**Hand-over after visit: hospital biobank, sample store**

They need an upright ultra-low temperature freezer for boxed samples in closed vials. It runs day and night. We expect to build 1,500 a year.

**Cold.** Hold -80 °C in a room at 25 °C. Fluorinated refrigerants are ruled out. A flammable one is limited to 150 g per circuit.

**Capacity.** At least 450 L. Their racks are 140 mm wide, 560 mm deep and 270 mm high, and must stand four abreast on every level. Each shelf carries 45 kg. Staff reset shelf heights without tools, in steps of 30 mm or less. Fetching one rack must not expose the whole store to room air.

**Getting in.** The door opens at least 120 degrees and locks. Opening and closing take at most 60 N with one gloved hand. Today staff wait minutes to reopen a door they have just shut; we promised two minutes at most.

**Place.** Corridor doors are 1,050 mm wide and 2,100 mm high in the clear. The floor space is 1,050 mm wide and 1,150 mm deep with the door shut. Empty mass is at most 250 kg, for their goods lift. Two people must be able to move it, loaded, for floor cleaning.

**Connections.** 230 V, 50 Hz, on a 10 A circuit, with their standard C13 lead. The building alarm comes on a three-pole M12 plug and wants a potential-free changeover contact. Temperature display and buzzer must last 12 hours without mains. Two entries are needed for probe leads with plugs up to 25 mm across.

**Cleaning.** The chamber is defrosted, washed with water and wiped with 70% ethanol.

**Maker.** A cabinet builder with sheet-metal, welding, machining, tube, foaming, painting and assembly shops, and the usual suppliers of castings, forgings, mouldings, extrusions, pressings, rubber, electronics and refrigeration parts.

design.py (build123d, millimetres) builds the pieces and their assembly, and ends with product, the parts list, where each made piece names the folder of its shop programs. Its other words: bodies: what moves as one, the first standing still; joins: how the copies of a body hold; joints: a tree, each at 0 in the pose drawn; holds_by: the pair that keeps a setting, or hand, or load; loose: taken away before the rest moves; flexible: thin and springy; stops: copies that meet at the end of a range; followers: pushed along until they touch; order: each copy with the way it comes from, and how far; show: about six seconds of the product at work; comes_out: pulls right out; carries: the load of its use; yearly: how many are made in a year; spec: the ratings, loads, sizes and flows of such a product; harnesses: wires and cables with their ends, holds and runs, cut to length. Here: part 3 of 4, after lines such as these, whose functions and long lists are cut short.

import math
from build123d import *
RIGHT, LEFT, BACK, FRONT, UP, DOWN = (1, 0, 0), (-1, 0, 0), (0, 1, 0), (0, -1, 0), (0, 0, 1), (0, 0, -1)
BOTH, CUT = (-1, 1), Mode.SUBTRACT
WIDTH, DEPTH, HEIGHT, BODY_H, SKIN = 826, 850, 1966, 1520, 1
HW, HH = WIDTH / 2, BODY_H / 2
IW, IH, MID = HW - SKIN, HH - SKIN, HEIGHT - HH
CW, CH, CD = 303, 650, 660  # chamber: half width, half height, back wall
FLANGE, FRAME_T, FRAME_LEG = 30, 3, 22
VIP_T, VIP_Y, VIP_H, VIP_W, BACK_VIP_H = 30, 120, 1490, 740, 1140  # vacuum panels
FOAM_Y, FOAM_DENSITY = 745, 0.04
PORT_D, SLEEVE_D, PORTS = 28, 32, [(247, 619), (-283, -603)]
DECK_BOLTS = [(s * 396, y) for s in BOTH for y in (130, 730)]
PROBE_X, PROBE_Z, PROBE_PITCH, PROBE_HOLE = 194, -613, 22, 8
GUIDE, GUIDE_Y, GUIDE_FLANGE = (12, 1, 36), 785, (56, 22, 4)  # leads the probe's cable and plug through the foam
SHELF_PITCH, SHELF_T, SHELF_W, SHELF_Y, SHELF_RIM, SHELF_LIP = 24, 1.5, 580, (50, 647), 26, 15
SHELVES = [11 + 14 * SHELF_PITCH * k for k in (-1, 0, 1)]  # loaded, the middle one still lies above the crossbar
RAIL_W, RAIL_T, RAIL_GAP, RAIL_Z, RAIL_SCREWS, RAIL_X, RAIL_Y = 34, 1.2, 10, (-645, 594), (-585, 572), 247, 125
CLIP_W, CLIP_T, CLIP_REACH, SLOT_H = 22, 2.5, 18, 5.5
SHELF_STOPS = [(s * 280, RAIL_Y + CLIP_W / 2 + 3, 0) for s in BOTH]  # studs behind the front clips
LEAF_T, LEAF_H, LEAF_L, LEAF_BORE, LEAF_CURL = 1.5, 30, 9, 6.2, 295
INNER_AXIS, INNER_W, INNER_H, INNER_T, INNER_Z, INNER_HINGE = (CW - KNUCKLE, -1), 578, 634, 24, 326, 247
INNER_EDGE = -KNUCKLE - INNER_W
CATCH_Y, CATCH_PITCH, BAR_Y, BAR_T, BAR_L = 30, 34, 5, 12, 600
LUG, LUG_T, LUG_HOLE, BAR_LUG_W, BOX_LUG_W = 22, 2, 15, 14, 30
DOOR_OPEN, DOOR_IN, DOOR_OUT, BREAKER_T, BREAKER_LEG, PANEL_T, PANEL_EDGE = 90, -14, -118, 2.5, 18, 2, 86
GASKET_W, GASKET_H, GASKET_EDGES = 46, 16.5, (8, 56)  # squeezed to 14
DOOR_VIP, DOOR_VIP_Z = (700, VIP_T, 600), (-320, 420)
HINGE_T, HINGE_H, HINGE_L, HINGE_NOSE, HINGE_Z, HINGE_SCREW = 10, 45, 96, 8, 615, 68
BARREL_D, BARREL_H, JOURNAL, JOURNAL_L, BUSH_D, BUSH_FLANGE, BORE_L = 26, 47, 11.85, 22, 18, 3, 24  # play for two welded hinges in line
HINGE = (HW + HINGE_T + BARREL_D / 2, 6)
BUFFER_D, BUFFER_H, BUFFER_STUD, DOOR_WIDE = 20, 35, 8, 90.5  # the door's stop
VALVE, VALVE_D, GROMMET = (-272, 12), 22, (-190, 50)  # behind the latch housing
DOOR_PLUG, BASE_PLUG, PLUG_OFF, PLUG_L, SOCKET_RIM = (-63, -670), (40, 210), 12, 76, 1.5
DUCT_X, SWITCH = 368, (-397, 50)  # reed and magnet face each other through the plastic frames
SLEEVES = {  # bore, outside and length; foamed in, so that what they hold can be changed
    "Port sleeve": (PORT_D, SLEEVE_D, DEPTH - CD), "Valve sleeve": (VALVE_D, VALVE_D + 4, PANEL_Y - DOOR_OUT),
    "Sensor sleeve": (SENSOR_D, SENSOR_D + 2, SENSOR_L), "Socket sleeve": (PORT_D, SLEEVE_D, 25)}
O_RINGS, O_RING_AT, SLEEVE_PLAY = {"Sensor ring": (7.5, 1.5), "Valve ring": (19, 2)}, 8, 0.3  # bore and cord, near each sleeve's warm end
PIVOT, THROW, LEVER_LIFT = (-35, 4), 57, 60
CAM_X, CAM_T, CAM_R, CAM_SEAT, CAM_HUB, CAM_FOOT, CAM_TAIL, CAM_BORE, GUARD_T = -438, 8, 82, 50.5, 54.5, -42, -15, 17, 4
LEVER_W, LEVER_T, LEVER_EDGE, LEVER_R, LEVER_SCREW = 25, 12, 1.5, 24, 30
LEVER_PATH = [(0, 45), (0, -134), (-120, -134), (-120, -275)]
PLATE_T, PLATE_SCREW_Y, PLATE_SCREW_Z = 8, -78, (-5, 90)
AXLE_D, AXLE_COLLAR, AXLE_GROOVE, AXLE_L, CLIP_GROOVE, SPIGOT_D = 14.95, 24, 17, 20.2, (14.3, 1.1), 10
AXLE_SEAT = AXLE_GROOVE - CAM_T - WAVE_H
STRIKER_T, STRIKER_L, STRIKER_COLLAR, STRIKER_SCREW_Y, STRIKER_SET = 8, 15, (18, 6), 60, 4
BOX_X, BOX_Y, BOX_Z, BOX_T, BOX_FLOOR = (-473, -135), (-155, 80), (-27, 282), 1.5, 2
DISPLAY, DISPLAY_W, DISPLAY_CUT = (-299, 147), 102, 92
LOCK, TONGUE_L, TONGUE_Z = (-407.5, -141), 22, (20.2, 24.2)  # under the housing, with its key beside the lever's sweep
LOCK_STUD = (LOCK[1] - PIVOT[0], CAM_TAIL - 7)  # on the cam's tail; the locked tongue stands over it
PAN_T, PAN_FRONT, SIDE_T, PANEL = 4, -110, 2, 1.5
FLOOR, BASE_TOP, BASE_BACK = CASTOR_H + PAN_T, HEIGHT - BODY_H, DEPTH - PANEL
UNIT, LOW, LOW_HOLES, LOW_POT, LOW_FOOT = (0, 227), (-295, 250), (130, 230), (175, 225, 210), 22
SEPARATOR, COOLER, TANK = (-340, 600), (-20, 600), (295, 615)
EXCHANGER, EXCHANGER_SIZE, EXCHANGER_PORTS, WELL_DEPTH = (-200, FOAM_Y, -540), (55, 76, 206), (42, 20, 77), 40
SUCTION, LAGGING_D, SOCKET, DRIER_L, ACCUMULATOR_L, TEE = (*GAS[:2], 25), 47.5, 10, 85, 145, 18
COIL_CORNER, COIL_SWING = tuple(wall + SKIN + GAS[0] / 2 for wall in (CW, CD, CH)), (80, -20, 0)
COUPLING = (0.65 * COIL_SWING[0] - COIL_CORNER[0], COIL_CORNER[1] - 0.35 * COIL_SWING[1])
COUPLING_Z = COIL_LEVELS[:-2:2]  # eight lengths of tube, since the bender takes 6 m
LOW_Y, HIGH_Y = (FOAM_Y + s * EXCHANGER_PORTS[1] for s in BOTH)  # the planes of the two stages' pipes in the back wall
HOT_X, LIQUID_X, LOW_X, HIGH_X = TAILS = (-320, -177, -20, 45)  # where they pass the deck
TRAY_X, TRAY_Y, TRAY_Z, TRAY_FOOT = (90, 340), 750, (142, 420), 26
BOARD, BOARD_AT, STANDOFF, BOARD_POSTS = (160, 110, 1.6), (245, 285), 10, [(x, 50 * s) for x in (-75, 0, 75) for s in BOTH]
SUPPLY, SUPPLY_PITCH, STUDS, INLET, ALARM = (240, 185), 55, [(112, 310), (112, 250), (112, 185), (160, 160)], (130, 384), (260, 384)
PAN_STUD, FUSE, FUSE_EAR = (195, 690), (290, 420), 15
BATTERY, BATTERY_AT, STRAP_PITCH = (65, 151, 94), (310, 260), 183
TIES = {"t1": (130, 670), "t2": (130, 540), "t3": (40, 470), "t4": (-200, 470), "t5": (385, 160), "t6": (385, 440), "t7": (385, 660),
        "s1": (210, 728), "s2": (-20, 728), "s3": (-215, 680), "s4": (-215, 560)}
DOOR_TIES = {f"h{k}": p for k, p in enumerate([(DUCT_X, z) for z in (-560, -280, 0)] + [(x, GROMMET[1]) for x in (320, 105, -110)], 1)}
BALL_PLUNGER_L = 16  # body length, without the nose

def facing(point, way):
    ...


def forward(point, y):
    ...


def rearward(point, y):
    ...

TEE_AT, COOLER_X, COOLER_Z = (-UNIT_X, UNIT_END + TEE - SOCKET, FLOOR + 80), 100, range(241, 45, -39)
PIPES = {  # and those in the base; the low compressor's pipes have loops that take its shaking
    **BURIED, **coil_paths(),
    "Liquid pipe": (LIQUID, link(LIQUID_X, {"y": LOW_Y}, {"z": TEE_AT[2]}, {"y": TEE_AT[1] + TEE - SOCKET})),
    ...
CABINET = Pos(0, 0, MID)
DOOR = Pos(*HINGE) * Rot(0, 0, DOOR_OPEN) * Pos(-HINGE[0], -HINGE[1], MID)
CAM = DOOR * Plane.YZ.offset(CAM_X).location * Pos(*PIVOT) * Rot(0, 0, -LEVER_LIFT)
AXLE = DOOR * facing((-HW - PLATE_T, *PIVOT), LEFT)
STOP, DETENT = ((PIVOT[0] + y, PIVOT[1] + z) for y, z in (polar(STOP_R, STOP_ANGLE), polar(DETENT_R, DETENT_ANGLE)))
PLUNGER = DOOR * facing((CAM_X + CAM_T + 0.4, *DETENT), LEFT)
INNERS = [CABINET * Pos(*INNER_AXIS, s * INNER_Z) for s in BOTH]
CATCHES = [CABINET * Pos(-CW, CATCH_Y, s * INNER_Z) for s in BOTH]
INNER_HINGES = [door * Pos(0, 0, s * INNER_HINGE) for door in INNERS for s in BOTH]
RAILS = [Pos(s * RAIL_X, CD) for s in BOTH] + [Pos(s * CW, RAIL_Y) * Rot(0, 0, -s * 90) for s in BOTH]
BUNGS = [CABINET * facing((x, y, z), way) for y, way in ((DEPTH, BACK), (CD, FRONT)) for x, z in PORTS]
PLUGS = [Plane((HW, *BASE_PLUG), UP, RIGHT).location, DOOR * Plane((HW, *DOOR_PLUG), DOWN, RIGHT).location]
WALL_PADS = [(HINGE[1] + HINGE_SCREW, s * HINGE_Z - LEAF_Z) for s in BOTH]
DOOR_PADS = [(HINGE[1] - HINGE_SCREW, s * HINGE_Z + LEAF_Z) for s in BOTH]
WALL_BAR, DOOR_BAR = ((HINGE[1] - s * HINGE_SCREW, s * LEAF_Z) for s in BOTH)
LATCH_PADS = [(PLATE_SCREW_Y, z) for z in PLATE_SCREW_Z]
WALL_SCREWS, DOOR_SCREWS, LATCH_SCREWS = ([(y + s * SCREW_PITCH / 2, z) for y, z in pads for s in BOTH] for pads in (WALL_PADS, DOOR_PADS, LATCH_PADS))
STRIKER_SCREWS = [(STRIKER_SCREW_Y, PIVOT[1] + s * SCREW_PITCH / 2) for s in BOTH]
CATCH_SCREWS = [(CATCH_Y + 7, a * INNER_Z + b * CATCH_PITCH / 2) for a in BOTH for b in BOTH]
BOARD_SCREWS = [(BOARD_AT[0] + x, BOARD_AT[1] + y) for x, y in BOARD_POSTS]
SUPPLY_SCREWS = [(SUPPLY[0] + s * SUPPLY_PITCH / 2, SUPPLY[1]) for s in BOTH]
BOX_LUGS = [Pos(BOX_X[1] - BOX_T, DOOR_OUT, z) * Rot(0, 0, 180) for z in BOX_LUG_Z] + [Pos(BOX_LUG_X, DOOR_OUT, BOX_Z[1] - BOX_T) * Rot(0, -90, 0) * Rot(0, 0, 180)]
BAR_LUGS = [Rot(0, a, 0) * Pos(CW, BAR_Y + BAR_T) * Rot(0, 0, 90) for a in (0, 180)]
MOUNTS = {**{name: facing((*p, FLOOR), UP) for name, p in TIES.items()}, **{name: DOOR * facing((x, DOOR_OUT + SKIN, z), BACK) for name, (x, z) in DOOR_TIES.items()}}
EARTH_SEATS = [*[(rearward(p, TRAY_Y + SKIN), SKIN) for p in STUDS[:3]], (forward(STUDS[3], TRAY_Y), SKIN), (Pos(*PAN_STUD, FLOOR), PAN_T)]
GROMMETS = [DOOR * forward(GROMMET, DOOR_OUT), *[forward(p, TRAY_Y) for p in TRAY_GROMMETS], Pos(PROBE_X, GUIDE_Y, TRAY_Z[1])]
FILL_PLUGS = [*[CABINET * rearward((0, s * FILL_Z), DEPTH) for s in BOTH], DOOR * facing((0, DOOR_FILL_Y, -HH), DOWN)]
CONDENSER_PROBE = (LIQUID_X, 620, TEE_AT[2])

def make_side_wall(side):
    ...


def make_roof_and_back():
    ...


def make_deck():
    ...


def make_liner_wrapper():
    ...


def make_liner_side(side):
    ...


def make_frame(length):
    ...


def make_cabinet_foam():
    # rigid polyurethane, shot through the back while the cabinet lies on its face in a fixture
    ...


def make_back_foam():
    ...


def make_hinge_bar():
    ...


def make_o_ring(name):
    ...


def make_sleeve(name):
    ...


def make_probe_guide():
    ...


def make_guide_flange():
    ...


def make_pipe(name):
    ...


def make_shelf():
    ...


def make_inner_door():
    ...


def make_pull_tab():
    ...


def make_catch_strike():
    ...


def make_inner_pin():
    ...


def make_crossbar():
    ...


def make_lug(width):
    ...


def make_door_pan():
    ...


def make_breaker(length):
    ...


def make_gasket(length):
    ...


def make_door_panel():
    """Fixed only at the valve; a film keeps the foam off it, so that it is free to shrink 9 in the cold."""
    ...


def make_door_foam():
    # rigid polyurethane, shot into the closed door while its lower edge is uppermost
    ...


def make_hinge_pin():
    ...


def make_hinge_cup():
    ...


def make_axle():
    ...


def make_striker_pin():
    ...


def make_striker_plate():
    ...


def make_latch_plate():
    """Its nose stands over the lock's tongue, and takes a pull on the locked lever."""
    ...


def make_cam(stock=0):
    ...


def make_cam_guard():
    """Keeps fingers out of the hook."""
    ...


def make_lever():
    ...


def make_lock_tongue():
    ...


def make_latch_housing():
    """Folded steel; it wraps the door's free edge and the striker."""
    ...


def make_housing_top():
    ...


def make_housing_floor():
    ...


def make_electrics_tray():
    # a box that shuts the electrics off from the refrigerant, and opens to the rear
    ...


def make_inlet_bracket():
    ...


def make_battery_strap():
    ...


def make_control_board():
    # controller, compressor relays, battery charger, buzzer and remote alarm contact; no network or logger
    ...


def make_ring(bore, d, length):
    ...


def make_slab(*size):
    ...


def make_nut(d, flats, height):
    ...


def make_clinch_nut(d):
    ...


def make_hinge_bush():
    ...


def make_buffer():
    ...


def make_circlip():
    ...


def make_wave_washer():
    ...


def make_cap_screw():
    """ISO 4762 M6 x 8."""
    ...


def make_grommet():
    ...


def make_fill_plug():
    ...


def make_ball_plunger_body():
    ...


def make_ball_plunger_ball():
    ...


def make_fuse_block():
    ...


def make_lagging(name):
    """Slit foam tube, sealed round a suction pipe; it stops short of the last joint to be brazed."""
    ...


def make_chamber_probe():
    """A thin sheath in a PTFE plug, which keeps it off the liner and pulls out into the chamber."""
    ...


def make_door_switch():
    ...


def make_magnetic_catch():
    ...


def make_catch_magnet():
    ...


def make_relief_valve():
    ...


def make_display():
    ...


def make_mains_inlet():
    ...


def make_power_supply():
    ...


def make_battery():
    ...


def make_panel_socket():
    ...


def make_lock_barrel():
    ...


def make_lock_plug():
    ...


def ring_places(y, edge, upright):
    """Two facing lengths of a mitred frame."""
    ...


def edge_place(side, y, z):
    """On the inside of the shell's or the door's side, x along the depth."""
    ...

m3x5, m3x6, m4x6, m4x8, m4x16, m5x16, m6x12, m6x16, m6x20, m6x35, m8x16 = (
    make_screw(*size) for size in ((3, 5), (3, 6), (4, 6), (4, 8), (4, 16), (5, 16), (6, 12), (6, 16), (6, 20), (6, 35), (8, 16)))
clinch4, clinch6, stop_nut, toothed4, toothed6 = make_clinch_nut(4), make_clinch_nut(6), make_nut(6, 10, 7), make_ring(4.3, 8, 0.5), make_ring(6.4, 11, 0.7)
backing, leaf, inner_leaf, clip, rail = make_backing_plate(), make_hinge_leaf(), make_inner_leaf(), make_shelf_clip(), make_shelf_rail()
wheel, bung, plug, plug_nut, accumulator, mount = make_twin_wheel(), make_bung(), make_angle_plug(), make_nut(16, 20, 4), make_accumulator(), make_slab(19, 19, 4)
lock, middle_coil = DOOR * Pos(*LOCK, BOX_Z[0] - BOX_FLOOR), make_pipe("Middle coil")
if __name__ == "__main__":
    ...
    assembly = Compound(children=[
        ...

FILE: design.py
        Location() * make_pipe("Cooled gas pipe"),  # Cooled gas pipe-1
        Location() * make_pipe("Tank pipe"),  # Tank pipe-1
        Location() * make_pipe("Low suction pipe"),  # Low suction pipe-1
        Location() * make_lagging("High suction pipe"),  # High lagging-1
        Location() * make_lagging("Low suction pipe"),  # Low lagging-1
        Location() * make_electrics_tray(),  # Electrics tray-1
        Location() * make_inlet_bracket(),  # Inlet bracket-1
        *[rearward(p, TRAY_Y) * make_ring(3, 4.2, STANDOFF) for p in BOARD_SCREWS],  # Standoff
        rearward(BOARD_AT, TRAY_Y + STANDOFF) * make_control_board(),  # Control board-1
        *[rearward(p, TRAY_Y + STANDOFF + BOARD[2]) * m3x6 for p in BOARD_SCREWS],  # Board screw
        rearward(SUPPLY, TRAY_Y + SKIN) * make_power_supply(),  # Power supply-1
        *[forward(p, TRAY_Y) * m3x5 for p in SUPPLY_SCREWS],  # Supply screw
        *[p * Pos(0, 0, -t) * make_ring(0, 4, 12) for p, t in EARTH_SEATS],  # Earth stud
        *[p * Pos(0, 0, 1) * toothed4 for p, _ in EARTH_SEATS],  # Toothed washer
        *[p * Pos(0, 0, 1.5) * make_nut(4, 7, 3.2) for p, _ in EARTH_SEATS],  # Earth nut
        Pos(*FUSE, FLOOR) * make_fuse_block(),  # Battery fuse-1
        rearward(INLET, BASE_BACK) * make_mains_inlet(),  # Mains inlet-1
        rearward(ALARM, BASE_BACK) * make_panel_socket(),  # Alarm socket-1
        Pos(*BATTERY_AT, FLOOR) * make_battery(),  # Battery-1
        Pos(*BATTERY_AT, FLOOR) * make_battery_strap(),  # Battery strap-1
        *[p * Pos(0, 0, 2) * mount for p in MOUNTS.values()],  # Tie mount
        *[p * make_panel_socket() for p in PLUGS],  # Panel socket
        *[p * facing((0, 0, -t), DOWN) * plug_nut for p, t in zip(PLUGS, (SIDE_T, SKIN))],  # Socket nut
        forward(ALARM, BASE_BACK - PANEL) * plug_nut,  # Socket nut-3
        *[p * plug for p in PLUGS],  # Angle plug
        *[p * make_grommet() for p in GROMMETS],  # Grommet
        *[p * make_fill_plug() for p in FILL_PLUGS],  # Fill plug
        CABINET * make_side_wall(-1),  # Left wall-1
        CABINET * make_side_wall(1),  # Right wall-1
        CABINET * make_roof_and_back(),  # Roof and back-1
        CABINET * make_deck(),  # Deck-1
        *[CABINET * Pos(*p, SKIN - IH) * clinch6 for p in DECK_BOLTS],  # Deck nut
        *[facing((*p, BASE_TOP - SIDE_T), DOWN) * toothed6 for p in DECK_BOLTS],  # Deck washer
        *[facing((*p, BASE_TOP - SIDE_T - 0.7), DOWN) * m6x12 for p in DECK_BOLTS],  # Deck screw
        CABINET * make_liner_wrapper(),  # Liner wrapper-1
        CABINET * make_liner_side(-1),  # Left liner-1
        CABINET * make_liner_side(1),  # Right liner-1
        CABINET * make_pipe("Upper coil"),  # Upper coil-1
        *[CABINET * Pos(0, 0, z - COUPLING_Z[0]) * middle_coil for z in COUPLING_Z[:-1]],  # Middle coil
        CABINET * make_pipe("Lower coil"),  # Lower coil-1
        CABINET * make_pipe("Frame loop"),  # Frame loop-1
        CABINET * make_pipe("High capillary"),  # High capillary-1
        CABINET * make_pipe("High suction riser"),  # High suction riser-1
        CABINET * make_pipe("Hot gas riser"),  # Hot gas riser-1
        CABINET * make_pipe("Low capillary"),  # Low capillary-1
        CABINET * make_pipe("Low suction riser"),  # Low suction riser-1
        *[CABINET * facing((*COUPLING, z), COIL_SWING) * Pos(0, 0, -SOCKET) * make_ring(9.6, 11.2, 2 * SOCKET) for z in COUPLING_Z],  # Coupling
        *[CABINET * p * make_frame(2 * IH) for p in ring_places(0, SKIN, True)],  # Frame stile
        *[CABINET * p * make_frame(2 * IW) for p in ring_places(0, SKIN, False)],  # Frame rail
        CABINET * make_cabinet_foam(),  # Cabinet foam-1
        CABINET * make_back_foam(),  # Back foam-1
        *[CABINET * Pos(s * (IW - VIP_T / 2), (VIP_Y + FOAM_Y) / 2) * make_slab(VIP_T, FOAM_Y - VIP_Y, VIP_H) for s in BOTH],  # Side vacuum panel
        CABINET * Pos(0, (VIP_Y + FOAM_Y) / 2, IH - VIP_T / 2) * make_slab(VIP_W, FOAM_Y - VIP_Y, VIP_T),  # Top vacuum panel-1
        CABINET * Pos(0, DEPTH - SKIN - VIP_T / 2) * make_slab(VIP_W, VIP_T, BACK_VIP_H),  # Back vacuum panel-1
        *[on * edge_place(1, *p) * make_hinge_bar() for on, p in ((CABINET, WALL_BAR), (DOOR, DOOR_BAR))],  # Hinge bar
        CABINET * edge_place(-1, STRIKER_SCREW_Y, PIVOT[1]) * Rot(0, 0, 90) * backing,  # Backing plate-1
        *[DOOR * edge_place(-1, *p) * backing for p in LATCH_PADS],  # Backing plate
        *[CABINET * facing((x, CD, z), BACK) * make_sleeve("Port sleeve") for x, z in PORTS],  # Port sleeve
        *[p * bung for p in BUNGS],  # Bung
        CABINET * forward((PROBE_X, PROBE_Z), CD) * make_chamber_probe(),  # Chamber probe-1
        CABINET * rearward((PROBE_X, PROBE_Z), CD + SKIN) * make_guide_flange(),  # Guide flange-1
        CABINET * make_probe_guide(),  # Probe guide-1
        *[CABINET * facing((PROBE_X + s * PROBE_PITCH, CD, PROBE_Z), FRONT) * m3x6 for s in BOTH],  # Probe screw
        CABINET * rearward(SWITCH, FRAME_T) * make_ring(0, 20, 5),  # Switch magnet-1
        *[CABINET * p * rail for p in RAILS],  # Shelf rail
        *[CABINET * p * facing((0, SKIN, z), BACK) * make_clinch_nut(5) for p in RAILS for z in RAIL_SCREWS],  # Rail nut
        *[CABINET * p * facing((0, 0, z), FRONT) * make_ring(5.3, 10, RAIL_GAP) for p in RAILS for z in RAIL_SCREWS],  # Rail spacer
        *[CABINET * p * facing((0, -RAIL_GAP - RAIL_T, z), FRONT) * m5x16 for p in RAILS for z in RAIL_SCREWS],  # Rail screw
        *[CABINET * p * Pos(0, -RAIL_GAP - RAIL_T, z - SHELF_T - CLIP_T) * clip for z in SHELVES for p in RAILS],  # Shelf clip
        *[CABINET * Pos(0, 0, z) * make_shelf() for z in SHELVES],  # Shelf
        *[CABINET * Pos(0, 0, z) * facing(p, DOWN) * make_ring(0, 4, 6) for z in SHELVES for p in SHELF_STOPS],  # Shelf stop
        *[CABINET * p * make_lug(BAR_LUG_W) for p in BAR_LUGS],  # Bar lug
        CABINET * Pos(0, BAR_Y) * make_crossbar(),  # Crossbar-1
        *[CABINET * p * facing((-BAR_T, LUG_HOLE, 0), LEFT) * m4x16 for p in BAR_LUGS],  # Bar screw
        *[CABINET * p * facing((LUG_T, LUG_HOLE, 0), RIGHT) * clinch4 for p in BAR_LUGS],  # Bar nut
        *[p * make_magnetic_catch() for p in CATCHES],  # Magnetic catch
        *[p * make_catch_magnet() for p in CATCHES],  # Catch magnet
        *[CABINET * facing((-CW - SKIN, *p), LEFT) * clinch4 for p in CATCH_SCREWS],  # Catch nut
        *[CABINET * facing((3 - CW, *p), RIGHT) * m4x8 for p in CATCH_SCREWS],  # Catch screw
        *[p * Pos(0, -INNER_AXIS[1]) * make_inner_door() for p in INNERS],  # Inner door
        *[p * Pos(INNER_EDGE, -INNER_AXIS[1]) * make_pull_tab() for p in INNERS],  # Pull tab
        *[p * Pos(INNER_EDGE, CATCH_Y - INNER_AXIS[1]) * make_catch_strike() for p in INNERS],  # Catch strike
        *[p * Rot(0, a, 0) * inner_leaf for a in (0, 180) for p in INNER_HINGES],  # Inner leaf
        *[p * Pos(0, 0, LEAF_H) * make_inner_pin() for p in INNER_HINGES],  # Inner pin
        *[CABINET * Pos(*HINGE, z) * leaf for _, z in WALL_PADS],  # Hinge leaf

        *[DOOR * Pos(*HINGE, z) * Rot(180, 0, 0) * leaf for _, z in DOOR_PADS],  # Hinge leaf
        *[CABINET * Pos(*HINGE, s * HINGE_Z - BUSH_FLANGE / 2) * make_hinge_pin() for s in BOTH],  # Hinge pin
        *[DOOR * Pos(*HINGE, s * HINGE_Z - BUSH_FLANGE / 2) * make_hinge_bush() for s in BOTH],  # Hinge bush
        *[DOOR * facing((*HINGE, s * HINGE_Z + BUSH_FLANGE / 2), DOWN) * make_hinge_cup() for s in BOTH],  # Hinge cup
        *[on * facing((HW + HINGE_T, *p), RIGHT) * m6x20 for on, points in ((CABINET, WALL_SCREWS), (DOOR, DOOR_SCREWS)) for p in points],  # Hinge screw
        *[CABINET * facing((HW + HINGE_T, *p), RIGHT) * make_buffer() for p in WALL_PADS],  # Door buffer
        CABINET * Pos(-HW, 0) * make_striker_plate(),  # Striker plate-1
        CABINET * facing((-HW - STRIKER_T, PIVOT[0] + THROW, PIVOT[1]), LEFT) * make_striker_pin(),  # Striker pin-1
        *[CABINET * facing((-HW - STRIKER_T, *p), LEFT) * m6x16 for p in STRIKER_SCREWS],  # Plate screw
        DOOR * make_door_pan(),  # Door pan-1
        DOOR * make_door_foam(),  # Door foam-1
        DOOR * make_door_panel(),  # Door panel-1
        *[DOOR * Pos(0, DOOR_OUT + SKIN + VIP_T / 2, z) * make_slab(*DOOR_VIP) for z in DOOR_VIP_Z],  # Door vacuum panel
        *[DOOR * p * make_breaker(BODY_H) for p in ring_places(DOOR_IN, 0, True)],  # Breaker stile
        *[DOOR * p * make_breaker(WIDTH) for p in ring_places(DOOR_IN, 0, False)],  # Breaker rail
        *[DOOR * p * make_gasket(BODY_H - 2 * GASKET_EDGES[0]) for p in ring_places(DOOR_IN, GASKET_EDGES[0], True)],  # Long outer gasket
        *[DOOR * p * make_gasket(WIDTH - 2 * GASKET_EDGES[0]) for p in ring_places(DOOR_IN, GASKET_EDGES[0], False)],  # Short outer gasket
        *[DOOR * p * make_gasket(BODY_H - 2 * GASKET_EDGES[1]) for p in ring_places(DOOR_IN, GASKET_EDGES[1], True)],  # Long inner gasket
        *[DOOR * p * make_gasket(WIDTH - 2 * GASKET_EDGES[1]) for p in ring_places(DOOR_IN, GASKET_EDGES[1], False)],  # Short inner gasket
        DOOR * forward(VALVE, DOOR_OUT) * make_relief_valve(),  # Relief valve-1
        DOOR * rearward(VALVE, DOOR_OUT) * make_sleeve("Valve sleeve"),  # Valve sleeve-1
        DOOR * rearward(VALVE, DOOR_OUT + O_RING_AT) * make_o_ring("Valve ring"),  # Valve ring-1
        DOOR * facing((IW, *DOOR_PLUG), LEFT) * make_sleeve("Socket sleeve"),  # Socket sleeve-1
        DOOR * forward(SWITCH, DOOR_OUT) * make_door_switch(),  # Door switch-1
        DOOR * Pos(-HW, 0) * make_latch_plate(),  # Latch plate-1
        *[DOOR * facing((-HW - PLATE_T, *p), LEFT) * m6x16 for p in LATCH_SCREWS],  # Plate screw
        AXLE * make_axle(),  # Axle-1
        DOOR * facing((-HW - PLATE_T, *STOP), LEFT) * make_striker_pin(),  # Stop pin-1
        PLUNGER * make_ball_plunger_body(),  # Plunger body-1
        PLUNGER * Pos(0, 0, -0.2) * make_ball_plunger_ball(),  # Plunger ball-1
        AXLE * Pos(0, 0, AXLE_SEAT) * make_wave_washer(),  # Wave washer-1
        AXLE * Pos(0, 0, AXLE_GROOVE) * make_circlip(),  # Axle clip-1
        CAM * make_cam(),  # Cam-1
        CAM * make_ring(15, CAM_BORE, CAM_T),  # Cam bush-1
        CAM * Pos(*LOCK_STUD, CAM_T) * make_cap_screw(),  # Lock stud-1
        CAM * make_cam_guard(),  # Cam guard-1
        CAM * Pos(0, 0, -GUARD_T - LEVER_W / 2) * make_lever(),  # Lever-1
        *[CAM * facing((0, s * LEVER_SCREW, -GUARD_T - LEVER_W), DOWN) * m6x35 for s in BOTH],  # Lever screw
        DOOR * make_latch_housing(),  # Latch housing-1
        DOOR * Pos(0, 0, BOX_Z[1]) * make_housing_top(),  # Housing top-1
        DOOR * Pos(0, 0, BOX_Z[0]) * make_housing_floor(),  # Housing floor-1
        *[DOOR * p * make_lug(BOX_LUG_W) for p in BOX_LUGS],  # Housing lug
        *[DOOR * p * facing((-BOX_T, LUG_HOLE, 0), LEFT) * m4x6 for p in BOX_LUGS],  # Housing screw
        *[DOOR * p * facing((LUG_T, LUG_HOLE, 0), RIGHT) * clinch4 for p in BOX_LUGS],  # Housing nut
        DOOR * Plane.XZ.offset(-BOX_Y[0]).location * Pos(*DISPLAY) * make_display(),  # Display-1
        lock * make_lock_barrel(),  # Lock barrel-1
        lock * make_lock_plug(),  # Lock plug-1
        lock * Pos(0, 0, BOX_FLOOR) * make_nut(19, 22, 3),  # Lock nut-1
        lock * make_lock_tongue(),  # Lock tongue-1
        lock * Pos(0, 0, TONGUE_Z[1]) * make_ring(4.3, 9, 0.8),  # Tongue washer-1
        lock * Pos(0, 0, TONGUE_Z[1] + 0.8) * m4x8,  # Tongue screw-1
    ])


def copies(name, first, last=None):
    """Names of copies: the first so many, or from first to last."""
    return [f"{name}-{k}" for k in (range(first, last + 1) if last else range(1, first + 1))]


def made(material, finish, *names):
    return {name: {"folder": name.lower().replace(" ", "_"), "material": material, "finish": finish} for name in names}


def standard(size, *names):
    return {name: {"bought": size, "material": "stainless steel 304", "finish": "stainless"} for name in names}


def unit(name, material, finish, grams, **more):
    return {"bought": name, "material": material, "finish": finish, "grams": grams, **more}


def thread(male, d, pitch, start, end):
    return {"male": male, "d": d, "pitch": pitch, "from": start, "to": end}


def joined(how, onto, *names):
    return [[name, onto, how] for name in names]


def put(names, way=None, travel=40, **more):
    return {"put": [names] if isinstance(names, str) else names, **({"from": way, "travel": travel} if way else {}), **more}


def screwed(name, first, last, way=None, **more):
    return [put(copies(f"{name} {kind}", first, last), way, **more) for kind in ("washer", "screw")]


def group(name, *steps):
    return {"group": name, "steps": steps}


def at(place, *point):
    return [round(v, 3) for v in (place * Pos(*point)).position]


def along(place, way):
    return [round(v, 3) for v in (place * Pos(*way)).position - place.position]


def hinge(name, on, point, axis, span=None, **more):
    return {"name": name, "type": "hinge", "on": on, "moves": name, "at": point, "axis": axis, **({"range": span} if span else {}), **more}


def end(on, by, point, out, **more):
    return {"on": on, "by": by, "at": point, "out": out, **more}


def header(ref, **more):
    return {"board": "Control board-1", "ref": ref, **more}


def earth(k, out):
    seat = EARTH_SEATS[k - 1][0]
    return end(f"Earth stud-{k}", "ring M4", at(seat, 0, 0, 0), out, row=along(seat, UP))


def supply(offset):
    return end("Power supply-1", "ferrule", [SUPPLY[0] - 39, TRAY_Y + 12, SUPPLY[1] + offset], LEFT, row=UP, pitch=7.5)


def pole(side):
    return end("Battery-1", "spade 4.8", [BATTERY_AT[0] + 20 * side, BATTERY_AT[1] + BATTERY[1] / 2 + 4, FLOOR + BATTERY[2] - 12], BACK)


def fuse(side):
    return end("Battery fuse-1", "spade 4.8", [FUSE[0], FUSE[1] + 15 * side, FLOOR + 24], UP)


def mounts(names):
    return [f"Tie mount-{[*MOUNTS].index(name) + 1}" for name in names]


def ties(way, lift, *names):
    return {name: {"tie": mount, "at": at(MOUNTS[name], 0, 0, 4 + lift), "along": way} for name, mount in zip(names, mounts(names))}


def through(k):
    """The way out through a grommet."""
    return [at(GROMMETS[k - 1], 0, 0, z) for z in (-10, 8)]


def tape(x, off, z, way):
    return {"by": "tape", "on": "Door pan-1", "at": at(DOOR, x, DOOR_OUT + off, z), "along": along(DOOR, way)}


def lead(name, after, a, b, via, *wires):
    """Loose wires between two ends, pin to pin."""
    return {"name": name, "after": after, "ends": {"a": a, "b": b}, "runs": [["a", *via, "b"]],
            "wires": [[net, f"a.{k}", f"b.{k}", *rest] for k, (net, *rest) in enumerate(wires, 1)]}


DOOR_CORES = [("VS", "red", 0.1), ("GND", "black", 0.1), ("TX", "yellow", 0), ("RX", "green", 0), ("DOOR", "white", 0), ("GND", "grey", 0), ("+14V", "orange", 0.4), ("GND", "violet", 0.4)]
DOOR_WIRES = [[net, f"a.{k}", f"b.{k}", f"AWG24 flex {colour}", amps] for k, (net, colour, amps) in enumerate(DOOR_CORES, 1)]
DOOR_PINS = [f"{name}.{k + 1}" for name, count in (("display", 4), ("switch", 2), ("heater", 2)) for k in range(count)]
HARNESSES = [
    lead("Mains", "Mains inlet-1", end("Mains inlet-1", "spade 4.8", [INLET[0], BASE_BACK - 28, INLET[1] + 17.5], FRONT, row=RIGHT, pitch=8), header("J1", keyed="black housing"),
         [135, [150, 780, 385], [180, 803, 345]], ("L", "1.0 mm2 brown", 7), ("N", "1.0 mm2 blue", 7)),
    lead("Earth", "Mains inlet-1", end("Mains inlet-1", "spade 4.8", [INLET[0], BASE_BACK - 28, INLET[1] - 11.5], FRONT), earth(1, UP), [110], ("PE", "1.5 mm2 green-yellow")),
    lead("Supply mains", "Mains inlet-1", header("J2", keyed="white housing"), supply(11.25), [90, [178, 795, 218]], ("L_SUPPLY", "0.75 mm2 brown", 0.3), ("N", "0.75 mm2 blue", 0.3)),
    lead("Supply earth", "Mains inlet-1", supply(0), earth(3, RIGHT), [80], ("PE", "0.75 mm2 green-yellow")),
    lead("Supply output", "Mains inlet-1", header("J5"), supply(-11.25), [160, [245, 792, 205], [185, 785, 165]], ("+14V", "AWG22 red", 1), ("GND", "AWG22 black", 1)),
    lead("Remote alarm", "Socket nut-3", header("J10"), end("Alarm socket-1", "solder", [ALARM[0], BASE_BACK - 10, ALARM[1]], FRONT, row=RIGHT, pitch=2.5), [95],
         ("ALARM_COM", "AWG24 white", 1), ("ALARM_NO", "AWG24 green", 1), ("ALARM_NC", "AWG24 yellow", 1)),
    lead("Chassis earth", "Earth nut-5", earth(4, RIGHT), earth(5, BACK), [90], ("PE", "1.5 mm2 green-yellow")),
    lead("Battery plus", "Battery strap-1", pole(-1), fuse(-1), [90], ("BATTERY", "AWG22 red", 0.3)),
    lead("Chamber probe", "Chamber probe-1", header("J9"), end("Chamber probe-1", "lead", at(CABINET, PROBE_X, CD + 12, PROBE_Z), BACK),
         [490, [290, 805, 390], *through(5), *[at(CABINET, PROBE_X, GUIDE_Y - y, PROBE_Z - z) for y, z in ((0, 36), (10.5, 10.5), (36, 0))]],
         ("PT100", "AWG26 PTFE red"), ("GND", "AWG26 PTFE white")),
    {"name": "Compressors", "after": "Tray screw-1",
     "ends": {"k1": header("J3", keyed="red housing", fitted_in_place=True), "k2": header("J4", keyed="blue housing", fitted_in_place=True), "pe": earth(2, UP),
              "high": end("High compressor-1", "spade 6.3", [UNIT[0], UNIT[1] + 148, FLOOR + 166], BACK, row=RIGHT, pitch=12),
              "low": end("Low compressor-1", "spade 6.3", [LOW[0], LOW[1] + LOW_POT[1] / 2 + 26, FLOOR + 130], BACK, row=RIGHT, pitch=12)},
     "holds": {"y": {"at": at(GROMMETS[1], 0, 0, -30), "along": FRONT}, **ties(FRONT, 4, "t1", "t2"), **ties(LEFT, 4, "t3", "t4")},
     "runs": [["k1", 110, "y"], ["k2", 90, "y"], ["pe", 115, [125, 790, 275], "y"],
              {"via": ["y", 185, *through(2), [140, 712, 170], "t1", 132, "t2", 130, "t3", 245, "t4", 205, [-280, 445, 180], "low"], "cover": "sleeve"},
              {"via": ["t3", 220, [0, 450, 210], "high"], "cover": "sleeve"}],
     "wires": [wire for relay, stage in (("k1", "high"), ("k2", "low")) for wire in (
         [f"L_{stage.upper()}", f"{relay}.1", f"{stage}.1", "0.75 mm2 brown", 3.5], ["N", f"{relay}.2", f"{stage}.2", "0.75 mm2 blue", 3.5], ["PE", "pe.1", f"{stage}.3", "0.75 mm2 green-yellow"])]},
    {"name": "Door and battery", "after": "Tray screw-1",
     "ends": {"a": header("J8", fitted_in_place=True), "b": end("Panel socket-1", "solder", [HW - 10, *BASE_PLUG], LEFT, row=UP, pitch=1.6),
              "board": header("J6", fitted_in_place=True), "fuse": fuse(1), "minus": pole(1)},
     "holds": {"y": {"at": at(GROMMETS[2], 0, 0, -30), "along": FRONT}, **ties(FRONT, 3.5, "t7", "t6", "t5")},
     "runs": [["a", 75, "y"], ["board", 50, "y"], ["t6", 160, [330, 420, 170], "fuse"], ["t6", 145, "minus"],
              {"via": ["y", 190, *through(3), [360, 712, 150], "t7", 224, "t6", 285, "t5", 195, [365, 60, 160], "b"], "cover": "grey sleeve"}],
     "wires": [*DOOR_WIRES, ["BATTERY", "board.1", "fuse.1", "AWG22 red", 0.3], ["GND", "board.2", "minus.1", "AWG22 black", 0.3]]},
    {"name": "Sensors", "after": "Tray screw-1",
     "ends": {"board": header("J7", fitted_in_place=True, keyed="red housing"), "cascade": end("Cascade probe-1", "lead", [*EXCHANGER[:2], BASE_TOP - 4], DOWN),
              "condenser": end("Condenser probe-1", "lead", at(Pos(*CONDENSER_PROBE), -4, 0, 6), LEFT),
              "low": end("Pressure switch-1", "lead", [SEPARATOR[0] + 14, SEPARATOR[1], FLOOR + 255], RIGHT),
              "high": end("Pressure switch-2", "lead", at(Pos(*TEE_AT), 0, 14, TEE + 35), BACK)},
     "holds": {**ties(LEFT, 3, "s1", "s2"), **ties(FRONT, 3, "s3", "s4"), "s5": {"tie": "Liquid pipe-1", "at": [LIQUID_X, LOW_Y + 4.6, 280], "along": UP}},
     "runs": [{"via": ["board", 355, [288, 810, 290], [295, 800, 190], *through(4), "s1", 234, "s2", 230, "s3", 122, "s4"], "cover": "grey sleeve"},
              ["s2", 295, [-160, 745, 135], "s5", 175, "cascade"], ["s3", 125, "condenser"],
              ["s4", 330, [-280, 545, 200], [-285, 590, 330], "low"], ["s4", 185, [-200, 525, 200], "high"]],
     "wires": [[net, f"board.{k}", pin, f"AWG24 {colour}"] for k, (net, pin, colour) in enumerate((
         ("CASCADE", "cascade.1", "yellow"), ("GND", "cascade.2", "black"), ("CONDENSER", "condenser.1", "red"), ("GND", "condenser.2", "white"),
         ("CUTOUT_LOW", "low.1", "grey"), ("COIL_LOW", "low.2", "violet"), ("CUTOUT_HIGH", "high.1", "orange"), ("COIL_HIGH", "high.2", "green")), 1)]},
    {"name": "Door loop", "after": "Angle plug-1", "wires": DOOR_WIRES, "runs": [{"via": ["a", 235, "b"], "cover": "conduit 10"}],
     "ends": {"a": end("Panel socket-1", "M12 8", at(PLUGS[0], PLUG_L, 0, PLUG_OFF), RIGHT, drawn="Angle plug-1", exit=UP),
              "b": end("Panel socket-2", "M12 8", at(PLUGS[1], PLUG_L, 0, PLUG_OFF), along(DOOR, RIGHT), drawn="Angle plug-2", exit=DOWN)}},
    {"name": "Door", "after": "Socket sleeve-1",
     "ends": {"a": end("Panel socket-2", "solder", at(DOOR, HW - 10, *DOOR_PLUG), along(DOOR, LEFT), row=along(DOOR, BACK), pitch=1.6),
              "display": end("Display-1", "JST XH 4", at(DOOR, DISPLAY[0], BOX_Y[0] + 13, DISPLAY[1]), DOWN, row=along(DOOR, LEFT), fitted_in_place=True),
              "heater": end("Relief valve-1", "JST XH 2", at(DOOR, VALVE[0], DOOR_OUT - 6, VALVE[1] + 17), UP, row=along(DOOR, LEFT), fitted_in_place=True),
              "switch": end("Door switch-1", "JST PH 2", at(DOOR, SWITCH[0], DOOR_OUT - 6, SWITCH[1] + 8), UP, row=along(DOOR, LEFT), fitted_in_place=True)},
     "holds": {**ties(UP, 3, "h1", "h2", "h3"), **ties(along(DOOR, LEFT), 3, "h4", "h5", "h6"), "h7": tape(-230, -2.5, 80, LEFT)},
     "runs": [{"via": ["a", 160, "h1", 282, "h2", 282, "h3", 82, "h4", 217, "h5", 217, "h6"], "cover": "grey sleeve"},
              ["h6", 160, *through(1), "h7", 135, "display"], ["h7", 85, "heater"], ["h7", 195, "switch"]],
     "wires": [[net, a, pin, *rest] for (net, a, _, *rest), pin in zip(DOOR_WIRES, DOOR_PINS)]},
]


WHITE, GREY, STAINLESS, DC01, S235, GALVANISED = "#eef0f1 paint", "#a9b0ae plastic", "stainless steel 304", "steel DC01", "mild steel S235", "galvanised steel DX51D"
CONDENSING_UNIT = "refrigeration condensing unit R290, 230 V, 1050 W at -10 C"
BALL_PLUNGER = "ball plunger M8 x 16, slot, steel, 15 to 30 N"
SWIVEL_CASTOR, FIXED_CASTOR = "heavy-duty twin-wheel swivel castor 75 with brake, plate 96 x 76, 250 kg", "heavy-duty twin-wheel fixed castor 75, plate 96 x 76, 250 kg"
MAGNETIC_CATCH = "stainless magnetic catch 46 x 14 x 12, 3 kg"
CAM_LOCK = "keyed cylinder lock M19, 20 long, quarter turn, square drive 7"
GASKET_SEATS = [(f"{length} {ring} gasket-{k}", f"Breaker {bar}-{k}") for length, bar in (("Long", "stile"), ("Short", "rail")) for ring in ("outer", "inner") for k in (1, 2)]
GASKETS, FRAME, BREAKER = [g for g, _ in GASKET_SEATS], copies("Frame stile", 2) + copies("Frame rail", 2), copies("Breaker stile", 2) + copies("Breaker rail", 2)
COILS = ["Upper coil-1", *copies("Middle coil", len(COUPLING_Z) - 1), "Lower coil-1"]
EVAPORATOR = [name for k, coil in enumerate(COILS) for name in (f"Coupling-{k}", coil)][1:]
HIGH_STAGE = ["Unit pipes-1", "Liquid tee-1", "Liquid pipe-1", "Charging bend-2", "Frame loop-1", "Liquid reducer-1", "High capillary-1", "Cascade exchanger-1",
              "High suction riser-1", "Return bend-2", "High suction pipe-1", "Accumulator-1", "Unit pipes-1"]
LOW_STAGE = ["Expansion tank-1", "Tank pipe-1", "Low compressor-1", "Discharge pipe-1", "Oil separator-1", "Hot gas pipe-1", "Desuperheater-1", "Drier-1", "Cooled gas pipe-1",
             "Charging bend-1", "Hot gas riser-1", "Cascade exchanger-1", "Low capillary-1", "Reducer-1", *EVAPORATOR, "Accumulator-2",
             "Low suction riser-1", "Return bend-1", "Low suction pipe-1", "Low compressor-1", "Oil return pipe-1", "Oil separator-1"]
INNER_NAMES, INNER_OPEN = ("lower inner door", "upper inner door"), 177.9
RINGS = {f"{ring} gasket": [f"{length} {ring} gasket-{k}" for k in (1, 2) for length in ("Long", "Short")] for ring in ("outer", "inner")}
LAGGED = [("High lagging-1", "High suction pipe-1"), ("Low lagging-1", "Low suction pipe-1"), ("Stub lagging-1", "Low compressor-1"),
          ("Accumulator lagging-1", "Accumulator-1"), ("Tail lagging-1", "Deck-1"), ("Tail lagging-2", "Deck-1")]
BASE_SIDES = [("Left base side", 1), ("Right base side", 3)]
DOOR_FACE, DOOR_BACK, DOOR_FREE, DOOR_HINGED = (along(DOOR, way) for way in (FRONT, BACK, LEFT, RIGHT))
DRAW_IN = [{"lever": turn, "door": round(math.degrees(gap / (HINGE[0] - CAM_X)) - DOOR_OPEN, 2)} for turn, gap in ((12, 3.5), (31, 1), (45, 0), (LEVER_LIFT, 0))]
DOOR_AJAR = DRAW_IN[0]["door"]
CATCH_PULL = [(0, 0), (0.05, 0), (0.06, 30), (0.11, 15), (0.3, 5), (2, 0), (95, 0)]  # degrees and N at the tab; the magnet lets go at the end of its float
INNER_DRAG = 0.2  # N at the tab, from the dry hinges
GRIP = at(CAM, LEVER_PATH[-1][0], LEVER_PATH[-1][1] + 40, -GUARD_T - LEVER_W / 2)

product = {
    "name": "Upright ultra-low temperature freezer, 491 L",
    "yearly": 1500,
    "pieces": {
        **made("aluminium 5754", WHITE, "Left wall", "Right wall", "Roof and back", "Deck", "Door pan", "Housing floor", "Housing lug",
               "Base front", "Rear grille", "Front cover", "Filter guide"),
        **made(DC01, WHITE, "Latch housing", "Housing top", "Left base side", "Right base side"),
        **made(S235, WHITE, "Base pan", "Cam guard"),
        **made(S235, "zinc steel", "Backing plate", "Hinge bar", "Latch plate", "Axle", "Stop pin", "Lock tongue", "Hinge leaf", "Hinge pin", "Hinge cup", "Striker plate"),
        **made("case-hardening steel 16MnCr5", "zinc steel", "Striker pin"),
        **made(GALVANISED, "zinc steel", "Electrics tray", "Inlet bracket", "Battery strap", "Filter frame"),
        **made(STAINLESS, "stainless", "Liner wrapper", "Left liner", "Right liner", "Shelf rail", "Shelf clip", "Shelf", "Inner door", "Pull tab",
               "Inner leaf", "Inner pin", "Crossbar", "Bar lug", "Probe guide", "Guide flange"),
        **made("stainless steel 430", "stainless", "Catch strike"),
        **made("alloy steel 42CrMo4", "nickel", "Cam"),
        **made("aluminium 6061-T6", "aluminium", "Lever"),
        **made("PC", GREY, "Frame stile", "Frame rail", "Breaker stile", "Breaker rail", *SLEEVES),  # stays tough at -86 C
        **made("PC", "#939a99 plastic", "Door panel"),
        **made("silicone", "#9aa2a1 rubber", "Long outer gasket", "Short outer gasket", "Long inner gasket", "Short inner gasket"),
        **made("silicone", "#4c5453 rubber", "Bung"),
        **made("foam", "#e6d9a2 plastic", "Cabinet foam", "Back foam", "Door foam"),  # rigid polyurethane of 40 kg/m3
        **made("foam", "dark grey plastic", "Filter mat"),
        **made("copper", "copper", *PIPES),
        **made("FR4", "green", "Control board"),
        **standard("ISO7380 M3x5", "Supply screw"), **standard("ISO7380 M3x6", "Board screw", "Probe screw"),
        **standard("ISO7380 M4x6", "Housing screw", "Tray screw"), **standard("ISO7380 M4x8", "Panel screw", "Catch screw", "Foot screw", "Tongue screw"),
        **standard("ISO7380 M4x16", "Bar screw"), **standard("ISO7380 M5x16", "Rail screw"), **standard("ISO7380 M6x12", "Side screw", "Deck screw"),
        **standard("ISO7380 M6x16", "Plate screw", "Castor screw"), **standard("ISO7380 M6x20", "Hinge screw"),
        **standard("ISO7380 M6x35", "Lever screw", "Mount screw"), **standard("ISO7380 M8x16", "Unit screw"),
        **standard("ISO7040 M6", "Castor nut", "Mount nut"), **standard("ISO7040 M8", "Unit nut"), **standard("ISO7089 M4", "Tongue washer"), **standard("ISO4762 M6x8", "Lock stud"),
        **standard("CLINCH M4", "Catch nut", "Panel nut", "Bar nut", "Housing nut"), **standard("CLINCH M5", "Rail nut"), **standard("CLINCH M6", "Deck nut", "Side nut"),
        **standard("STANDOFF M3x10", "Standoff"), **standard("STUD M4x12", "Earth stud"), **standard("STUD M4x6", "Shelf stop"), **standard("ISO4032 M4", "Earth nut"),
        "Wave washer": unit("wave spring washer 15 x 22 x 0.25, for 15 mm shaft, 35 N", "spring steel", "blackened steel", 0.39, flexible=True),
        "Axle clip": unit("shaft circlip DIN 471 15 x 1, groove 14.3 x 1.1", "spring steel", "blackened steel", 0.72, flexible=True),
        "Switch magnet": {"bought": "MAGNET 20x5"}, **{name: {"bought": f"ORING {bore}x{cord}", "flexible": True} for name, (bore, cord) in O_RINGS.items()},
        # toothed washers lock their screws, and bite through the paint to earth each panel
        **{name: unit("toothed lock washer DIN 6798 A 4.3", STAINLESS, "stainless", 0.14) for name in ("Toothed washer", "Panel washer")},
        **{name: unit("toothed lock washer DIN 6798 A 6.4", STAINLESS, "stainless", 0.35) for name in ("Side washer", "Deck washer")},
        "Rail spacer": unit("round spacer M5 x 10, bore 5.3, outside 10, stainless", STAINLESS, "stainless", 4),
        "Hinge bush": unit("oiled bronze collar bearing, bore 12, outside 18, 20 long, collar 24", "sintered bronze", "bronze", 23),
        "Cam bush": unit("wrapped composite bush 15 x 17 x 8", "steel", "zinc steel", 3),
        "Castor plate": unit(SWIVEL_CASTOR, "steel", "zinc steel", 370),
        "Castor fork": unit(SWIVEL_CASTOR, "steel", "zinc steel", 330),
        "Front wheel": unit(SWIVEL_CASTOR, "PA6", "black plastic", 220),
        "Fixed castor": unit(FIXED_CASTOR, "steel", "zinc steel", 630),
        "Rear wheel": unit(FIXED_CASTOR, "PA6", "black plastic", 220),
        "Condenser": unit(CONDENSING_UNIT, "zinc steel", "zinc steel", 10350),
        "Fan": unit(CONDENSING_UNIT, "aluminium", "aluminium", 152),
        "High compressor": unit(CONDENSING_UNIT, S235, "black steel", 13000),
        "Unit pipes": unit(CONDENSING_UNIT, "copper", "copper", 498),
        "Low compressor": unit("hermetic compressor R170, 18 cm3, 230 V 550 W, with starter and overload protector", S235, "black steel", 13000),
        "Oil separator": unit("oil separator 64 x 220 with float valve, 6 mm sockets", S235, "black steel", 1400),
        "Cascade exchanger": unit("brazed plate heat exchanger 76 x 206, 20 plates, solder sockets, probe well", "stainless steel 316", "stainless", 1700),
        "Desuperheater": unit("finned coil 170 x 260 x 50, 6 passes, 6 mm sockets, on a foot", "aluminium", "aluminium", 750),
        "Expansion tank": unit("refrigerant expansion tank 4.8 L, 28 bar, 150 x 300, 6 mm socket with restrictor", S235, "black steel", 4200),
        "Liquid tee": unit("copper tee 6.4 x 6 x 6", "copper", "copper", 14),
        "Return bend": unit("copper return bend for 9.5 tube, centres 50", "copper", "copper", 23),
        "Charging bend": unit("copper return bend for 6 tube, centres 50, with a charging tube", "copper", "copper", 20),
        "Drier": unit("spun copper filter drier 19 x 85, for 6 mm tube", "copper", "copper", 40),
        "Accumulator": unit("spun copper suction accumulator 47 x 145, 9.5 mm sockets", "copper", "copper", 210),
        "Coupling": unit("copper slip coupling for 9.5 tube", "copper", "copper", 4.6),
        "Reducer": unit("copper reducing coupling 9.5 to 2", "copper", "copper", 6),
        "Liquid reducer": unit("copper reducing coupling 6 to 2", "copper", "copper", 4.5),
        "Pressure switch": unit("high-pressure cut-out switch 25 bar, normally closed, solder stub", "brass", "brass", 50),
        **{f"{name} lagging": unit(f"slit closed-cell foam pipe insulation, wall 19, {grams / 100} m", "foam", "black rubber", grams) for name, grams in (("High", 30), ("Low", 55))},
        **{f"{name} lagging": unit(f"self-adhesive closed-cell foam tape 50 x 3, {grams / 10} m", "foam", "black rubber", grams) for name, grams in (("Accumulator", 28), ("Tail", 45), ("Stub", 4))},
        "Coil seal": unit("self-adhesive foam strip 10 x 12, 1.2 m", "foam", "black rubber", 8),  # drawn as squeezed to 8.5
        "Battery fuse": unit("fuse block with a blade fuse 2 A, tabs 4.8", "PA6", "black plastic", 15),
        "Plunger body": unit(BALL_PLUNGER, "mild steel", "blackened steel", 4.79, threads=[thread(True, 8, 1.25, [0, 0, -BALL_PLUNGER_L], [0, 0, 0])]),
        "Plunger ball": unit(BALL_PLUNGER, "hardened steel", "hardened steel", 0.372),
        "Side vacuum panel": unit("vacuum insulation panel 1490 x 625 x 30", "silica core in barrier film", "aluminium", 5300),
        "Top vacuum panel": unit("vacuum insulation panel 740 x 625 x 30", "silica core in barrier film", "aluminium", 2600),
        "Back vacuum panel": unit("vacuum insulation panel 1140 x 740 x 30", "silica core in barrier film", "aluminium", 4800),
        "Door vacuum panel": unit("vacuum insulation panel 700 x 600 x 30", "silica core in barrier film", "aluminium", 2400),
        "Chamber probe": unit("temperature probe Pt100 class A, sheath 3, in a PTFE push-in plug, with leads", STAINLESS, "stainless", 4),
        "Cascade probe": unit("temperature probe NTC 2k, 6 x 160, in a push-in plug, with leads", STAINLESS, "stainless", 25),
        "Condenser probe": unit("clip-on temperature probe NTC 10k for 6 mm pipe, with leads", "PA6", "black plastic", 2),
        "Magnetic catch": unit(MAGNETIC_CATCH, STAINLESS, "stainless", 24),
        "Catch magnet": unit(MAGNETIC_CATCH, "ferrite magnet between stainless steel 430 poles", "stainless", 7),
        "Relief valve": unit("pressure relief port with self-regulating PTC heater 14 V 5 W, push-in with an O-ring groove, plug-in", "PA6", "white plastic", 60),
        "Door switch": unit("tubular reed switch, 100 long, for a 10 bore, push-in with an O-ring groove, plug-in", "ABS", "white plastic", 10),
        "Display": unit("serial touch display module 102 x 102, 9 to 18 V 1 W, snap-in", "PC", "black plastic", 140),
        "Mains inlet": unit("IEC appliance inlet with switch and fuse, C14, 10 A, snap-in, 1.5 mm", "PA6", "black plastic", 29),
        "Power supply": unit("enclosed power supply 15 V 25 W, set to 14 V, 78 x 51 x 28", "aluminium", "aluminium", 170,
                             threads=[thread(False, 3, 0.5, [s * SUPPLY_PITCH / 2, 0, 0], [s * SUPPLY_PITCH / 2, 0, 4.5]) for s in BOTH]),
        "Battery": unit("sealed lead-acid battery 12 V 7 Ah, 151 x 65 x 94", "ABS", "dark grey plastic", 2200),
        "Angle plug": unit("angled plug M12, 8 poles, with conduit sleeve", "PA6", "black plastic", 35, threads=[thread(True, 12, 1, [0, 0, SOCKET_RIM], [0, 0, SOCKET_RIM - 8])]),
        **{name: unit(f"panel socket M12, {poles} poles, solder cups, M16 fixing", "brass", "nickel", 11,
                      threads=[thread(True, 16, 1.5, [0, 0, 0], [0, 0, -10]), thread(False, 12, 1, [0, 0, SOCKET_RIM], [0, 0, -8])]) for name, poles in (("Panel socket", 8), ("Alarm socket", 3))},
        "Socket nut": unit("locknut M16 x 1.5", "steel", "zinc steel", 5, threads=[thread(False, 16, 1.5, [0, 0, 0], [0, 0, 4])]),
        "Grommet": unit("push-in rubber membrane grommet, bore 10, for a 14 hole in 1 mm sheet", "rubber", "black rubber", 0.9, flexible=True),
        "Fill plug": unit("hole plug 25 mm, flat head 30, panel 0.8 to 3.2", "PA6", "white plastic", 1.95),
        "Tie mount": unit("self-adhesive cable tie mount 19 x 19", "PA6", "white plastic", 1),
        "Lock barrel": unit(CAM_LOCK, "zinc", "chrome", 22, threads=[thread(True, 19, 1, [0, 0, 0], [0, 0, 20])]),
        "Lock plug": unit(CAM_LOCK, "zinc", "chrome", 18, threads=[thread(False, 4, 0.7, [0, 0, TONGUE_Z[1]], [0, 0, TONGUE_Z[1] - 10])]),
        "Lock nut": unit("panel nut M19 x 1", "steel", "zinc steel", 3, threads=[thread(False, 19, 1, [0, 0, 0], [0, 0, 3])]),
        "Door buffer": unit("rubber buffer 20 x 35 on a stud M6 x 8", "rubber", "black rubber", 15, threads=[thread(True, 6, 1, [0, 0, 0], [0, 0, -BUFFER_STUD])]),
    },
    "bodies": {
        "cabinet": ["Base pan-1"],
        "door": ["Door pan-1", "Door foam-1", "Door panel-1", *copies("Door vacuum panel", 2), *mounts(DOOR_TIES), *BREAKER, *GASKETS, *copies("Backing plate", 2, 3),
                 *copies("Hinge leaf", 3, 4), *copies("Hinge cup", 2), *copies("Hinge bush", 2), *copies("Hinge screw", 5, 8), "Angle plug-2", "Panel socket-2", "Socket nut-2",
                 "Relief valve-1", "Valve ring-1", "Grommet-1", "Door switch-1", "Sensor ring-2", "Latch plate-1", *copies("Plate screw", 3, 6), "Axle-1", "Stop pin-1", "Wave washer-1",
                 "Axle clip-1", "Latch housing-1", "Housing top-1", "Housing floor-1", *copies("Housing lug", 3), *copies("Housing screw", 3), "Display-1",
                 "Lock barrel-1", "Lock nut-1", "Hinge bar-2", "Plunger body-1", *copies("Housing nut", 3), "Valve sleeve-1", "Sensor sleeve-2", "Socket sleeve-1", "Fill plug-3"],
        "detent": ["Plunger ball-1"],
        "lever": ["Cam-1", "Cam bush-1", "Cam guard-1", "Lever-1", *copies("Lever screw", 2), "Lock stud-1"],
        "lock": ["Lock plug-1", "Lock tongue-1", "Tongue washer-1", "Tongue screw-1"],
        **{name: [f"Inner door-{k}", f"Pull tab-{k}", f"Catch strike-{k}", *copies("Inner leaf", 2 * k + 3, 2 * k + 4), *copies("Inner pin", 2 * k - 1, 2 * k)]
           for k, name in enumerate(INNER_NAMES, 1)},
        **{f"catch magnet {k}": [f"Catch magnet-{k}"] for k in (1, 2)},
        "filter": ["Filter frame-1", "Filter mat-1"],
        **{f"bung {k}": [f"Bung-{k}"] for k in range(1, 5)},
        "fan": ["Fan-1"],
        **{f"{name.lower()} {k}": [f"{name}-{k}"] for name in ("Castor fork", "Front wheel", "Rear wheel") for k in (1, 2)},
    },
    "joins": [
        # spot welds
        *joined("weld", "Roof and back-1", "Left wall-1", "Right wall-1"),
        *joined("weld", "Base front-1", *copies("Filter guide", 2)),
        *joined("weld", "Door pan-1", "Housing floor-1", *copies("Housing lug", 3)), ["Inlet bracket-1", "Electrics tray-1", "weld"],
        ["Bar lug-1", "Right liner-1", "weld"], ["Bar lug-2", "Left liner-1", "weld"],
        *[j for k in (1, 2) for j in joined("weld", f"Inner door-{k}", f"Pull tab-{k}", f"Catch strike-{k}")],
        # TIG welds
        *joined("weld", "Right liner-1", *copies("Inner leaf", 4)), *[j for k in (1, 2) for j in joined("weld", f"Inner door-{k}", *copies("Inner leaf", 2 * k + 3, 2 * k + 4))],
        *joined("weld", "Liner wrapper-1", "Left liner-1", "Right liner-1"), ["Probe guide-1", "Guide flange-1", "weld"],
        ["Housing top-1", "Latch housing-1", "weld"], *joined("weld", "Latch plate-1", "Axle-1", "Stop pin-1"), ["Striker pin-1", "Striker plate-1", "weld"],
        *[[barrel, flap, "weld"] for barrel, flap in zip(copies("Hinge pin", 2) + copies("Hinge cup", 2), copies("Hinge leaf", 4))],
        *[[a, b, "solder"] for stage in (HIGH_STAGE, LOW_STAGE) for a, b in zip(stage, stage[1:])], ["Pressure switch-1", "Oil separator-1", "solder"],
        ["Pressure switch-2", "Liquid tee-1", "solder"], *[[f"{stage} capillary-1", f"{stage} suction riser-1", "solder"] for stage in ("High", "Low")],
        # the foam's own bond, tape and sealant
        *joined("glue", "Cabinet foam-1", "Left wall-1", "Right wall-1", "Roof and back-1", "Deck-1", "Liner wrapper-1", "Left liner-1", "Right liner-1", "Back foam-1", *FRAME,
                "Cascade exchanger-1", "Sensor sleeve-1", *copies("Port sleeve", 2)),  # a bead of sealant also closes the sleeves to the edges of liner and back
        *joined("glue", "Left wall-1", "Side vacuum panel-1", "Backing plate-1", "Frame stile-1"),
        *joined("glue", "Right wall-1", "Side vacuum panel-2", "Hinge bar-1", "Frame stile-2"),
        *joined("glue", "Roof and back-1", "Top vacuum panel-1", "Back vacuum panel-1", "Frame rail-1"),
        *joined("glue", "Liner wrapper-1", *COILS, *copies("Frame rail", 2)), *joined("glue", "Frame loop-1", *FRAME),
        *joined("glue", "Frame stile-1", "Left liner-1", "Switch magnet-1"), ["Frame stile-2", "Right liner-1", "glue"],
        ["Frame rail-2", "Deck-1", "glue"], *joined("glue", "Base pan-1", *mounts(TIES)),
        *joined("glue", "Door pan-1", "Door foam-1", "Hinge bar-2", *BREAKER, *copies("Door vacuum panel", 2), *copies("Backing plate", 2, 3)),
        *joined("glue", "Door foam-1", "Valve sleeve-1", "Sensor sleeve-2"), ["Door panel-1", "Valve sleeve-1", "glue"],

        *joined("glue", "Door pan-1", "Socket nut-2", "Socket sleeve-1", *mounts(DOOR_TIES)),
        ["Filter mat-1", "Filter frame-1", "glue"], ["Coil seal-1", "Base front-1", "glue"], *[[*pair, "glue"] for pair in LAGGED],
        # mitres: bonded in the gaskets, hot-plate welded in the frames
        *[[a, b, "glue"] for ring in RINGS.values() for a in ring[::2] for b in ring[1::2]], *[[a, b, "weld"] for ring in (FRAME, BREAKER) for a in ring[:2] for b in ring[2:]],
        # pressed and snapped in; nuts, studs and standoffs are clinched
        *joined("press", "Left wall-1", *copies("Deck nut", 2)), *joined("press", "Right wall-1", *copies("Deck nut", 3, 4)),
